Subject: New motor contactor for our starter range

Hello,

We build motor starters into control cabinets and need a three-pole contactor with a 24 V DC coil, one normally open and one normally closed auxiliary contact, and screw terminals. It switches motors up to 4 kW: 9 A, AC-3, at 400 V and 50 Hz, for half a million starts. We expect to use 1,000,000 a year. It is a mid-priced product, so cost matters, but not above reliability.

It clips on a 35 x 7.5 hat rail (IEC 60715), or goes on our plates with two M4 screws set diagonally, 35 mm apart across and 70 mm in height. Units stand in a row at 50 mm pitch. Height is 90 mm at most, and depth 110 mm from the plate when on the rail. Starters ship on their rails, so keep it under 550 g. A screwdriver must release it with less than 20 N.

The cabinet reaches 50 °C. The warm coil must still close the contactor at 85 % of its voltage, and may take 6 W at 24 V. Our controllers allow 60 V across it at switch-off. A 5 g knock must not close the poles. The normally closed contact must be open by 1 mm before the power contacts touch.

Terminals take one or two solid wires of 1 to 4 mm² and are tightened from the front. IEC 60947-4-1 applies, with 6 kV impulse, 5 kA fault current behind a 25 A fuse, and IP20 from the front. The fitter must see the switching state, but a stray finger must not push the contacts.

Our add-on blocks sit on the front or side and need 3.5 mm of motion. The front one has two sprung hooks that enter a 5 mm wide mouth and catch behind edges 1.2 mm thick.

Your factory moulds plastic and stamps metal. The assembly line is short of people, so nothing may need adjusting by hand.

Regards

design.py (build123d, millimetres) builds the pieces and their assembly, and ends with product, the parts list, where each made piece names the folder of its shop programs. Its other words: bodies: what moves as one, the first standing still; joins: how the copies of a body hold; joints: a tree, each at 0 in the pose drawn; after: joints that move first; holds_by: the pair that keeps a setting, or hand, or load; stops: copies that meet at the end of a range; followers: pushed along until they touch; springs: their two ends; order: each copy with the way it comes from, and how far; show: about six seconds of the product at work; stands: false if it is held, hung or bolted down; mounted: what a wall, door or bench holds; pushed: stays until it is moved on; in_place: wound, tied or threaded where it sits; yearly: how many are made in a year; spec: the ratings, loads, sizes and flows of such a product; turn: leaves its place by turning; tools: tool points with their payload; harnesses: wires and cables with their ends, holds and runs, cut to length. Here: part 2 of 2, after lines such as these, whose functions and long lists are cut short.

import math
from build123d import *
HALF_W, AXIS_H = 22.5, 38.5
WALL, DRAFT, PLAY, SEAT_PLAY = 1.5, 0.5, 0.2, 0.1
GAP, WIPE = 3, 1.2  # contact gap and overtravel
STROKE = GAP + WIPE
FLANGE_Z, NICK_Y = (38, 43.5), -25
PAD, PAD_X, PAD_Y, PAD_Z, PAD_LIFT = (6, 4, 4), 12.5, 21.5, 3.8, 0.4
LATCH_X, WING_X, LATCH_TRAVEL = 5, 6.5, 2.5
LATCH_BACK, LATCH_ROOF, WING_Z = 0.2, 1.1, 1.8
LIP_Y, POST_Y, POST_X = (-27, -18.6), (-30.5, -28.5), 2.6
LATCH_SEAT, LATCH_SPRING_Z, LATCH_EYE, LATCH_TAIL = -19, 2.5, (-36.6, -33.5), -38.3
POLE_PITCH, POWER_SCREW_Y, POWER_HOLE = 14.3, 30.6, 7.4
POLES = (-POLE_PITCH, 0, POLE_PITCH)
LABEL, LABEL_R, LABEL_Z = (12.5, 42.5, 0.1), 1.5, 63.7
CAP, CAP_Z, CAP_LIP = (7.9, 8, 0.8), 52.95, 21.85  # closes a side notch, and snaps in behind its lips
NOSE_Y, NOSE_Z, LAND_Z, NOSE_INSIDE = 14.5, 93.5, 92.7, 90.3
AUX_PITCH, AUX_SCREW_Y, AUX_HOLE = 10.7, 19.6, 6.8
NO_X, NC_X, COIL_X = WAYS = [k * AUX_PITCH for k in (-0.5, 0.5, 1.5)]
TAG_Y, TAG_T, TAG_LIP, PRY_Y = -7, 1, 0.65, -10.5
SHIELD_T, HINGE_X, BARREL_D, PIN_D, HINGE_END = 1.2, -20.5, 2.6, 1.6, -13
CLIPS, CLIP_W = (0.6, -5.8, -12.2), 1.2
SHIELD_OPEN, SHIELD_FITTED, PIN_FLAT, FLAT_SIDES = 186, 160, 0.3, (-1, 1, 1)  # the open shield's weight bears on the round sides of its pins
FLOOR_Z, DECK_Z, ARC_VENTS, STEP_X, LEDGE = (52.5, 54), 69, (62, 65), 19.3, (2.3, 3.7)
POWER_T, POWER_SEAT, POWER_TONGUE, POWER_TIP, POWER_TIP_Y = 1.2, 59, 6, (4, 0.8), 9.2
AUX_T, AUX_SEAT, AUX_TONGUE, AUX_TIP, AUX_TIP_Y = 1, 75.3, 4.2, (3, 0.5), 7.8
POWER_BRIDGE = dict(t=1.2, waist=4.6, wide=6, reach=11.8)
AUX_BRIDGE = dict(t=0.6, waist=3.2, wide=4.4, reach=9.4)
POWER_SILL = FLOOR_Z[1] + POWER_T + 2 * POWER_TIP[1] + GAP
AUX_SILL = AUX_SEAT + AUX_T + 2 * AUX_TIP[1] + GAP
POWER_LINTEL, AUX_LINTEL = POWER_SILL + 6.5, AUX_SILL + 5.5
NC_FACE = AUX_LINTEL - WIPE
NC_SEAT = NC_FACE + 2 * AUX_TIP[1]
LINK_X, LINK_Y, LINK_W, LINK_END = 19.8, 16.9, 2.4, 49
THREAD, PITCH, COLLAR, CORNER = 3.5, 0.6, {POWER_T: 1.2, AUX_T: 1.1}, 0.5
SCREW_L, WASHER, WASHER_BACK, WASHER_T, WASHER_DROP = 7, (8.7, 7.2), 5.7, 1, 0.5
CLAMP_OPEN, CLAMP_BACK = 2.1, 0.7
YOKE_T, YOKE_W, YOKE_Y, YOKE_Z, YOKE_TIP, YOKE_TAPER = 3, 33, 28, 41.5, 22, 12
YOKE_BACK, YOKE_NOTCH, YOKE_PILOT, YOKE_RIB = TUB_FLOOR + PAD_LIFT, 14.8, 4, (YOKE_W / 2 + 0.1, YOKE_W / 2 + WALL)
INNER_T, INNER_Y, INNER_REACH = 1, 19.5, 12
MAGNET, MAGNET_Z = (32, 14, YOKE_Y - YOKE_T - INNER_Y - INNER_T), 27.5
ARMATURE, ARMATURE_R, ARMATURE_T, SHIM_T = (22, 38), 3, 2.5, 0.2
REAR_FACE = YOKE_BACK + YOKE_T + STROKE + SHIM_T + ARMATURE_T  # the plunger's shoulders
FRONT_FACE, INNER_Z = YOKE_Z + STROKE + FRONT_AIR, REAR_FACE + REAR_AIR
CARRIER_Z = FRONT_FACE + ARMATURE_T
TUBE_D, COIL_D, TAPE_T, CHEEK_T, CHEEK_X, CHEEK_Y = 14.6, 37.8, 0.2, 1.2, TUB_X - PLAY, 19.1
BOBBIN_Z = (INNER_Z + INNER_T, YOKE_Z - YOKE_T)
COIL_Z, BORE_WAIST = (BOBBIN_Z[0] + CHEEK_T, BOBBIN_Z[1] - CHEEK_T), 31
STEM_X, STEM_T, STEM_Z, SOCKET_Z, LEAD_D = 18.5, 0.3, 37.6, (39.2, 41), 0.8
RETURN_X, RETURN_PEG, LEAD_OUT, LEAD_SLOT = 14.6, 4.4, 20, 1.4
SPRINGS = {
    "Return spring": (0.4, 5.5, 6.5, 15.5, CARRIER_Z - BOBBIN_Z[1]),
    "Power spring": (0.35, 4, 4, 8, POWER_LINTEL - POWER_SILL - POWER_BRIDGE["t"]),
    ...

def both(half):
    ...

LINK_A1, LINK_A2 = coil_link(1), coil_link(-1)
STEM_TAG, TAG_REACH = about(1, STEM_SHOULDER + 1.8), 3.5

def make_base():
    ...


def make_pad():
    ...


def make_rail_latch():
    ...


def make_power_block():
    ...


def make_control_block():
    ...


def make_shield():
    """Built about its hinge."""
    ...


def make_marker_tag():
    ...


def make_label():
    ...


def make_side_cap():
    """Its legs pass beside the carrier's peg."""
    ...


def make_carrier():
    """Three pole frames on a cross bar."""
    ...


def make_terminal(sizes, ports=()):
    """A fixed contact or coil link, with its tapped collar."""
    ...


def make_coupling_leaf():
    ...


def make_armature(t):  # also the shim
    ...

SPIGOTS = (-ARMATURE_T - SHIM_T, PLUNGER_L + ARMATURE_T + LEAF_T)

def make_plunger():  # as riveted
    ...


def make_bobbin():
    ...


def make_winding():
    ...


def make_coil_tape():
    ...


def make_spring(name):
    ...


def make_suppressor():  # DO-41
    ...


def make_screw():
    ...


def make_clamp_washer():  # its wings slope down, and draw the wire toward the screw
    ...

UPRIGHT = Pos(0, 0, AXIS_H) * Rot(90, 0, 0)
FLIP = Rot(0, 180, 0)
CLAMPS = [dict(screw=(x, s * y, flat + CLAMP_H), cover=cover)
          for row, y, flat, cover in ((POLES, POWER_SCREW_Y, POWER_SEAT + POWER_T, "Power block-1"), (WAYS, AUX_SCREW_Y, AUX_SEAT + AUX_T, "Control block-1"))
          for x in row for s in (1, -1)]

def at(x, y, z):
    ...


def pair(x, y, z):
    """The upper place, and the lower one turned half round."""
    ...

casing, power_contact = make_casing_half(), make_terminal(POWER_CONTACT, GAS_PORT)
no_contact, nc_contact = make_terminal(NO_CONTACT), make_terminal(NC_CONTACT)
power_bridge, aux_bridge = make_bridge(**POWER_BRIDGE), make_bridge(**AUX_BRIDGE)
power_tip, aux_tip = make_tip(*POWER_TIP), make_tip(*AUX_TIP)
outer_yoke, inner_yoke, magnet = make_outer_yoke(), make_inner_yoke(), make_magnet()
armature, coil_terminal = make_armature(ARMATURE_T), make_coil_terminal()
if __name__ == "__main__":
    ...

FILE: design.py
    screw, washer, pad, side_cap = make_screw(), make_clamp_washer(), make_pad(), make_side_cap()
    spring = {name: make_spring(name) for name in SPRINGS}
    assembly = Compound(children=[
        UPRIGHT * make_base(),  # Base-1
        UPRIGHT * make_rail_latch(),  # Rail latch-1
        at(0, POST_Y[1], LATCH_SPRING_Z) * Rot(-90, 0, 0) * spring["Latch spring"],  # Latch spring-1
        *[place * casing for place in pair(0, 0, 0)],  # Casing half
        UPRIGHT * make_power_block(),  # Power block-1
        UPRIGHT * make_control_block(),  # Control block-1
        at(HINGE_X, 0, LAND_Z) * make_shield(),  # Shield-1
        at(0, 0, LAND_Z - TAG_T) * make_marker_tag(),  # Marker tag-1
        at(-HALF_W, 0, FLANGE_Z[1]) * Rot(0, DRAFT - 90, 0) * Pos(LABEL_Z - FLANGE_Z[1], 0, 0) * make_label(),  # Label-1
        *[UPRIGHT * Rot(0, 0, turn) * Pos(-HALF_W, 0, FLANGE_Z[1]) * Rot(0, DRAFT - 90, 0) * Pos(CAP_Z - FLANGE_Z[1], 0, 0) * side_cap for turn in (0, 180)],  # Side cap
        UPRIGHT * make_carrier(),  # Carrier-1
        *[place * power_contact for x in POLES for place in pair(x, POWER_SCREW_Y, POWER_SEAT)],  # Power contact
        *[at(x, 0, POWER_SILL) * power_bridge for x in POLES],  # Power bridge
        *[place * power_tip for x in POLES for place in pair(x, POWER_TIP_Y, FLOOR_Z[1] + POWER_T)],  # Power tip
        *[place * FLIP * power_tip for x in POLES for place in pair(x, POWER_TIP_Y, POWER_SILL)],  # Power tip
        *[at(x, 0, POWER_SILL + POWER_BRIDGE["t"]) * spring["Power spring"] for x in POLES],  # Power spring
        *[place * no_contact for place in pair(NO_X, AUX_SCREW_Y, AUX_SEAT)],  # NO contact
        *[place * nc_contact for place in pair(NC_X, AUX_SCREW_Y, AUX_SEAT)],  # NC contact
        at(NO_X, 0, AUX_SILL) * aux_bridge,  # Auxiliary bridge-1
        at(NC_X, 0, NC_FACE) * FLIP * aux_bridge,  # Auxiliary bridge-2
        *[place * aux_tip for place in pair(NO_X, AUX_TIP_Y, AUX_SEAT + AUX_T)],  # Auxiliary tip
        *[place * FLIP * aux_tip for place in pair(NC_X, AUX_TIP_Y, NC_SEAT)],  # Auxiliary tip
        *[place * FLIP * aux_tip for place in pair(NO_X, AUX_TIP_Y, AUX_SILL)],  # Auxiliary tip
        *[place * aux_tip for place in pair(NC_X, AUX_TIP_Y, NC_FACE)],  # Auxiliary tip
        at(NO_X, 0, AUX_SILL + AUX_BRIDGE["t"]) * spring["NO spring"],  # NO spring-1
        at(NC_X, 0, AUX_SILL) * spring["NC spring"],  # NC spring-1
        at(COIL_X, AUX_SCREW_Y, AUX_SEAT) * Rot(0, 0, -90) * make_terminal(LINK_A1),  # Coil link A1-1
        at(COIL_X, -AUX_SCREW_Y, AUX_SEAT) * Rot(0, 0, -90) * make_terminal(LINK_A2),  # Coil link A2-1
        *[at(*c["screw"]) * screw for c in CLAMPS],  # Terminal screw
        *[at(*c["screw"]) * washer for c in CLAMPS],  # Clamp washer
        *[place * pad for x in both(PAD_X) for place in pair(x, PAD_Y, PAD_Z)],  # Magnet pad
        UPRIGHT * make_bobbin(),  # Bobbin-1
        at(0, 0, COIL_Z[0]) * make_winding(),  # Winding-1
        at(0, 0, COIL_Z[0]) * make_coil_tape(),  # Coil tape-1
        *[at(STEM_X, y, STEM_Z) * Plane.YZ.location * coil_terminal for y in (LINK_Y, -LINK_Y)],  # Coil terminal
        at(STEM_X + STEM_T + LEAD_D / 2, 0, SOCKET_Z[1] + LEAD_D / 2) * Rot(-90, 0, 0) * make_suppressor(),  # Suppressor-1
        *[place * Rot(90, 0, 0) * outer_yoke for place in pair(0, YOKE_Y, (YOKE_BACK + YOKE_Z) / 2)],  # Outer yoke
        *[place * inner_yoke for place in pair(0, INNER_Y, INNER_Z)],  # Inner yoke
        *[place * Rot(-90, 0, 0) * magnet for place in pair(0, INNER_Y + INNER_T, MAGNET_Z)],  # Magnet
        *[at(x, 0, BOBBIN_Z[1]) * spring["Return spring"] for x in both(RETURN_X)],  # Return spring
        at(0, 0, REAR_FACE) * make_plunger(),  # Plunger-1
        *[at(0, 0, z) * armature for z in (REAR_FACE - ARMATURE_T, FRONT_FACE)],  # Armature
        at(0, 0, REAR_FACE + SPIGOTS[0]) * make_armature(SHIM_T),  # Shim-1
        at(0, 0, CARRIER_Z) * Rot(0, 0, 90) * make_coupling_leaf(),  # Coupling leaf-1
    ])


def point(x, y, z):
    return [x, -z, y + AXIS_H]


def copies(name, *numbers):
    return [f"{name}-{n}" for n in numbers]


def put(names, way, travel=40):
    return {"put": [names] if isinstance(names, str) else names, "from": way, "travel": travel}


AHEAD, BEHIND, ABOVE, BELOW, LEFT, RIGHT = [0, -1, 0], [0, 1, 0], [0, 0, 1], [0, 0, -1], [-1, 0, 0], [1, 0, 0]
DARK, WHITE = "#34363c plastic", "#e4e3df plastic"
MADE = {
    "Base": ("PA6-GF30 V0", DARK), "Rail latch": ("acetal (POM)", DARK), "Casing half": ("PBT-GF30 V0", DARK),
    "Power block": ("PA6-GF30 V0", DARK), "Control block": ("PA6-GF30 V0", WHITE), "Shield": ("PC", "clear"),
    "Marker tag": ("PA6 V0", WHITE), "Label": ("polyester film", "#dcdcd0 plastic"),
    "Side cap": ("acetal (POM)", DARK),
    "Carrier": ("PBT-GF30 V0", "#4a4a54 plastic"), "Bobbin": ("PBT-GF30 V0", WHITE),
    "Power contact": ("brass C260", "silver"), "NO contact": ("brass C260", "silver"), "NC contact": ("brass C260", "silver"),
    "Coil link A1": ("brass C260", "tin"), "Coil link A2": ("brass C260", "tin"), "Coil terminal": ("phosphor bronze", "tin"),
    "Power bridge": ("copper ETP", "copper"), "Auxiliary bridge": ("copper CuCr1Zr", "copper"),
    "Power tip": ("silver contact AgNi", "silver"), "Auxiliary tip": ("silver contact AgNi", "silver"),
    "Magnet pad": ("rubber EPDM", "black rubber"),
    "Outer yoke": ("steel DC01", "zinc steel"), "Inner yoke": ("steel DC01", "zinc steel"), "Armature": ("steel DC01", "zinc steel"),
    "Plunger": ("cold-heading steel C10C", "nickel"),
    "Magnet": ("ceramic ferrite magnet", "#2a2a2a plastic"),
    "Shim": ("brass C260", "brass"), "Coupling leaf": ("stainless spring steel 301", "stainless steel"),
    "Winding": ("copper winding", "copper"), "Coil tape": ("insulation winding", "#d8c040 plastic"),
    **{name: ("stainless steel 304", "stainless steel") for name in SPRINGS},
}
STRIPS = {"Power contact": POWER_T, "NO contact": AUX_T, "NC contact": AUX_T, "Coil link A1": AUX_T, "Coil link A2": AUX_T}
EXTRA = {**{name: {"threads": [{"male": False, "d": THREAD, "pitch": PITCH, "from": [0, 0, t], "to": [0, 0, -COLLAR[t]]}]} for name, t in STRIPS.items()},
         "Plunger": {"set": True}, "Coupling leaf": {"flexible": True}}
SEMS = "terminal screw M3.5x7 with captive winged clamp washer"
TERMINALS = [*copies("Power contact", *range(1, 7)), *copies("NO contact", 1, 2), *copies("NC contact", 1, 2), "Coil link A1-1", "Coil link A2-1"]
# Each strip with its tip, and the side that the tip faces
FIXED = list(zip(TERMINALS, copies("Power tip", *range(1, 7)) + copies("Auxiliary tip", 1, 2, 3, 4), [AHEAD] * 8 + [BEHIND] * 2))
# Each bridge: x, the spring's seats on carrier and bridge, its tips, the fixed tip that it lands on, its way in the window, its lift when fitted
BRIDGES = [
    *(dict(name=f"pole {n}", copy=f"Power bridge-{n}", spring=f"Power spring-{n}", x=x, seats=(POWER_LINTEL, POWER_SILL + POWER_BRIDGE["t"]),
           tips=copies("Power tip", 2 * n + 5, 2 * n + 6), lands=f"Power tip-{2 * n - 1}", way=1, lift=3.3) for n, x in enumerate(POLES, 1)),
    dict(name="NO", copy="Auxiliary bridge-1", spring="NO spring-1", x=NO_X, seats=(AUX_LINTEL, AUX_SILL + AUX_BRIDGE["t"]),
         tips=copies("Auxiliary tip", 5, 6), lands="Auxiliary tip-1", way=1, lift=3),
    dict(name="NC", copy="Auxiliary bridge-2", spring="NC spring-1", x=NC_X, seats=(AUX_SILL, NC_FACE - AUX_BRIDGE["t"]),
         tips=copies("Auxiliary tip", 7, 8), lands="Auxiliary tip-3", way=-1, lift=-1.8),
]
NUMBERED = list(enumerate(CLAMPS, 1))
SHUT = 360 * CLAMP_OPEN / PITCH
# Each end of the winding: its net, its side, the radius at which it leaves, the way out, and its length and way
LEAD_X, LEAD_Y = math.cos(math.radians(LEAD_OUT)), math.sin(math.radians(LEAD_OUT))
COIL_ENDS = [("A1", 1, TUBE_D / 2 + 0.5, [LEAD_X, 0, LEAD_Y], [20, *(point(r * LEAD_X, r * LEAD_Y, COIL_Z[1] + 0.6) for r in (12, 16.5))]),
             ("A2", -1, COIL_D / 2 - 0.6, AHEAD, [12])]

product = {
    "name": "Three-pole 9 A contactor, 24 V DC coil",
    "yearly": 1000000,
    "pieces": {
        **{name: {"folder": name.lower().replace(" ", "_"), "material": material, "finish": finish, **EXTRA.get(name, {})}
           for name, (material, finish) in MADE.items()},
        "Terminal screw": {"bought": SEMS, "material": "steel", "finish": "zinc steel", "grams": 0.9,
                           "threads": [{"male": True, "d": THREAD, "pitch": PITCH, "from": [0, 0, -WASHER_T - 0.1], "to": [0, 0, -SCREW_L]}]},
        "Clamp washer": {"bought": SEMS, "material": "steel", "finish": "zinc steel", "grams": 0.45},
        "Suppressor": {"bought": "bidirectional TVS diode 39 V 400 W, DO-41", "finish": "black plastic", "grams": 0.4},
    },
    "bodies": {
        "frame": ["Base-1"],
        "carrier": ["Carrier-1", "Plunger-1", "Armature-1", "Armature-2", "Shim-1", "Coupling leaf-1", *(b["spring"] for b in BRIDGES)],
        **{b["name"]: [b["copy"], *b["tips"]] for b in BRIDGES},
        "latch": ["Rail latch-1"],
        "shield": ["Shield-1"],
        **{f"screw {n}": [f"Terminal screw-{n}"] for n, _ in NUMBERED},
        **{f"washer {n}": [f"Clamp washer-{n}"] for n, _ in NUMBERED},
    },
    "joins": [
        ["Rail latch-1", "Base-1", "snap"],  # snaps past its post, and then slides
        ["Power block-1", "Base-1", "snap"],
        *(["Control block-1", half, "snap"] for half in copies("Casing half", 1, 2)),
        ["Casing half-1", "Casing half-2", "snap"],
        ["Marker tag-1", "Control block-1", "snap"],
        *([cap, "Power block-1", "snap"] for cap in copies("Side cap", 1, 2)),
        ["Label-1", "Power block-1", "glue"],
        *([tip, contact, "weld"] for contact, tip, _ in FIXED),
        *([tip, b["copy"], "weld"] for b in BRIDGES for tip in b["tips"]),
        *(["Plunger-1", plate, "stake"] for plate in ("Armature-1", "Armature-2", "Shim-1", "Coupling leaf-1")),
        ["Winding-1", "Bobbin-1", "glue"],  # wound on and varnished
        ["Coil tape-1", "Winding-1", "glue"],
        *([terminal, "Bobbin-1", "snap"] for terminal in copies("Coil terminal", 1, 2)),  # their barbs are forced through the sockets
        *(["Suppressor-1", terminal, "solder"] for terminal in copies("Coil terminal", 1, 2)),
        *([f"Coil link A{n}-1", f"Coil terminal-{n}", "solder"] for n in (1, 2)),
        *([f"Magnet-{n}", f"{yoke} yoke-{n}", "glue"] for n in (1, 2) for yoke in ("Inner", "Outer")),
    ],
    "joints": [
        {"name": "stroke", "type": "slide", "on": "frame", "moves": "carrier", "at": point(0, 0, CARRIER_Z), "axis": BEHIND, "range": [0, STROKE]},
        *({"name": b["name"], "type": "slide", "on": "carrier", "moves": b["name"], "at": point(b["x"], 0, b["seats"][1]), "axis": AHEAD,
           "range": [0, WIPE]} for b in BRIDGES),
        {"name": "latch", "type": "slide", "on": "frame", "moves": "latch", "at": point(0, LATCH_SEAT, WING_Z), "axis": BELOW, "range": [0, LATCH_TRAVEL]},
        {"name": "shield", "type": "hinge", "on": "frame", "moves": "shield", "at": point(HINGE_X, CLIPS[1], LAND_Z), "axis": BELOW,
         "range": [0, SHIELD_OPEN], "holds_by": ["Shield-1", "Control block-1"]},  # caught only when shut
        *({"name": f"screw {n}", "type": "screw", "on": "frame", "moves": f"screw {n}", "at": point(*c["screw"]), "axis": BEHIND, "pitch": PITCH,
           "range": [-360 * CLAMP_BACK / PITCH, SHUT]} for n, c in NUMBERED),
        *({"name": f"washer {n}", "type": "slide", "on": "frame", "moves": f"washer {n}", "at": point(*c["screw"]), "axis": BEHIND,
           "range": [-CLAMP_BACK, CLAMP_OPEN]} for n, c in NUMBERED),
    ],
    "stops": [
        {"joint": "stroke", "at": 0, "between": ["Carrier-1", "Casing half-1"]},
        {"joint": "stroke", "at": STROKE, "between": ["Shim-1", "Outer yoke-1"]},
        *({"joint": "latch", "at": end, "between": ["Rail latch-1", "Base-1"]} for end in (0, LATCH_TRAVEL)),
        *({"joint": f"washer {n}", "at": CLAMP_OPEN, "between": [f"Clamp washer-{n}", flat]} for n, flat in enumerate(TERMINALS, 1)),
        *({"joint": f"washer {n}", "at": -CLAMP_BACK, "between": [f"Clamp washer-{n}", c["cover"]]} for n, c in NUMBERED),
        *({"joint": "shield", "at": end, "between": ["Shield-1", "Control block-1"]} for end in (0, SHIELD_OPEN)),
    ],
    "followers": [
        *({"joint": b["name"], "between": [b["tips"][0], b["lands"]], "toward": -b["way"]} for b in BRIDGES),
        *({"joint": f"washer {n}", "between": [f"Clamp washer-{n}", f"Terminal screw-{n}"], "pushed": True} for n, _ in NUMBERED),
    ],
    "springs": [
        *({"copy": f"Return spring-{n}", "from": ["frame", point(x, 0, BOBBIN_Z[1])], "to": ["carrier", point(x, 0, CARRIER_Z)]}
          for n, x in enumerate(both(RETURN_X), 1)),
        *({"copy": b["spring"], "from": ["carrier", point(b["x"], 0, b["seats"][0])], "to": [b["name"], point(b["x"], 0, b["seats"][1])]}
          for b in BRIDGES),
        {"copy": "Latch spring-1", "from": ["frame", point(0, POST_Y[1], LATCH_SPRING_Z)], "to": ["latch", point(0, LATCH_SEAT, LATCH_SPRING_Z)]},
    ],
    "harnesses": [
        {"name": f"Coil end {net}", "after": "Winding-1",
         "ends": {"coil": {"on": "Winding-1", "by": "lead", "at": point(r * LEAD_X, s * r * LEAD_Y, COIL_Z[1] + 0.4), "out": out},
                  "tail": {"on": f"Coil terminal-{n}", "by": "solder", "out": [0, 0, -s],
                           "at": point(STEM_X + STEM_T / 2, s * (LINK_Y - TAG_REACH), STEM_Z + sum(STEM_TAG) / 2)}},
         "runs": [["coil", *run, "tail"]], "wires": [[net, "coil.1", "tail.1", "AWG32 red", 0.23]]}
        for n, (net, s, r, out, run) in enumerate(COIL_ENDS, 1)
    ],
    "order": [
        *({"group": contact, "steps": [{"put": [contact]}, put(tip, way, 5)]} for contact, tip, way in FIXED),
        *({"group": b["name"], "steps": [{"put": [b["copy"]]}, put(b["tips"], [0, b["way"], 0], 5)]} for b in BRIDGES),
        {"group": "carrier", "steps": [
            {"put": ["Carrier-1"]},
            *({"put": ["@" + b["name"]], "path": [[0, -b["lift"], 0], [0, 0, 20]]} for b in BRIDGES),
            put([b["spring"] for b in BRIDGES], ABOVE)]},
        {"group": "works", "steps": [
            {"put": ["Bobbin-1"]},
            put(copies("Coil terminal", 1, 2), AHEAD),
            {"put": ["Winding-1"], "in_place": "wound"},
            {"put": ["Coil tape-1"], "in_place": "wound"},
            put("Suppressor-1", RIGHT),
            put("Plunger-1", AHEAD), put("Armature-1", BEHIND), put("Shim-1", BEHIND), put("Armature-2", AHEAD), put("Coupling leaf-1", AHEAD),
            *(put(f"{name}-{n}", way) for name in ("Inner yoke", "Magnet", "Outer yoke") for n, way in ((1, ABOVE), (2, BELOW))),
            {"put": ["@carrier"], "path": [[0, 0, 10], [0, -30, 0]]},  # down between the coil terminals, then over the leaf
            put("Return spring-1", LEFT), put("Return spring-2", RIGHT),
            put("Casing half-1", ABOVE), put("Casing half-2", BELOW),
            *(put("@" + contact, BELOW if k % 2 else ABOVE) for k, (contact, _, _) in enumerate(FIXED)),
            put(TERMINALS[-2:], AHEAD, 50)]},
        {"group": "latch", "steps": [{"put": ["Rail latch-1"]}, put("Latch spring-1", AHEAD)]},
        {"put": ["Base-1"]},
        {"put": ["@latch"], "path": [[0, 0, 22], [0, 10, 0]]},
        put(copies("Magnet pad", 1, 2, 3, 4), AHEAD, 50),
        put("@works", AHEAD, 60),
        *(put([f"Terminal screw-{n}", f"Clamp washer-{n}"], AHEAD) for n, _ in NUMBERED),
        put("Power block-1", AHEAD, 60), put("Control block-1", AHEAD),
        put("Marker tag-1", BELOW), put("Label-1", LEFT),
        put("Side cap-1", LEFT), put("Side cap-2", RIGHT),
        {**put("Shield-1", AHEAD), "turn": {"at": point(HINGE_X, 0, LAND_Z), "axis": BELOW, "angle": SHIELD_FITTED}},
    ],
    "show": [
        {"move": {"screw 1": 180}, "seconds": 0.8},
        {"move": {"shield": 110}, "seconds": 1},
        *({"move": {"stroke": end}, "seconds": 0.7} for end in (STROKE, 0, STROKE, 0)),
        {"move": {"shield": 0, "latch": LATCH_TRAVEL}, "seconds": 0.8},
        {"move": {"latch": 0}, "seconds": 0.3},
    ],
    "stands": False,
    "mounted": ["Base-1"],
    "spec": {
        "size": [46.5, 94, 77], "grams": 480, "mates": [["Base-1", "DIN foot"]],
        "swap": {"pull": AHEAD, "grip": "Power block-1", "release": "latch", "live": False, "tools": True},
        # the poles' ratings: the coil takes 24 V DC, the fault current needs a 25 A fuse ahead, and IP20 holds from the front
        "volts": 400, "amps": 9, "hz": 50, "ka": 5, "bil_kv": 6, "watts_lost": 6, "cooling": "AN", "ip": 20,
    },
}
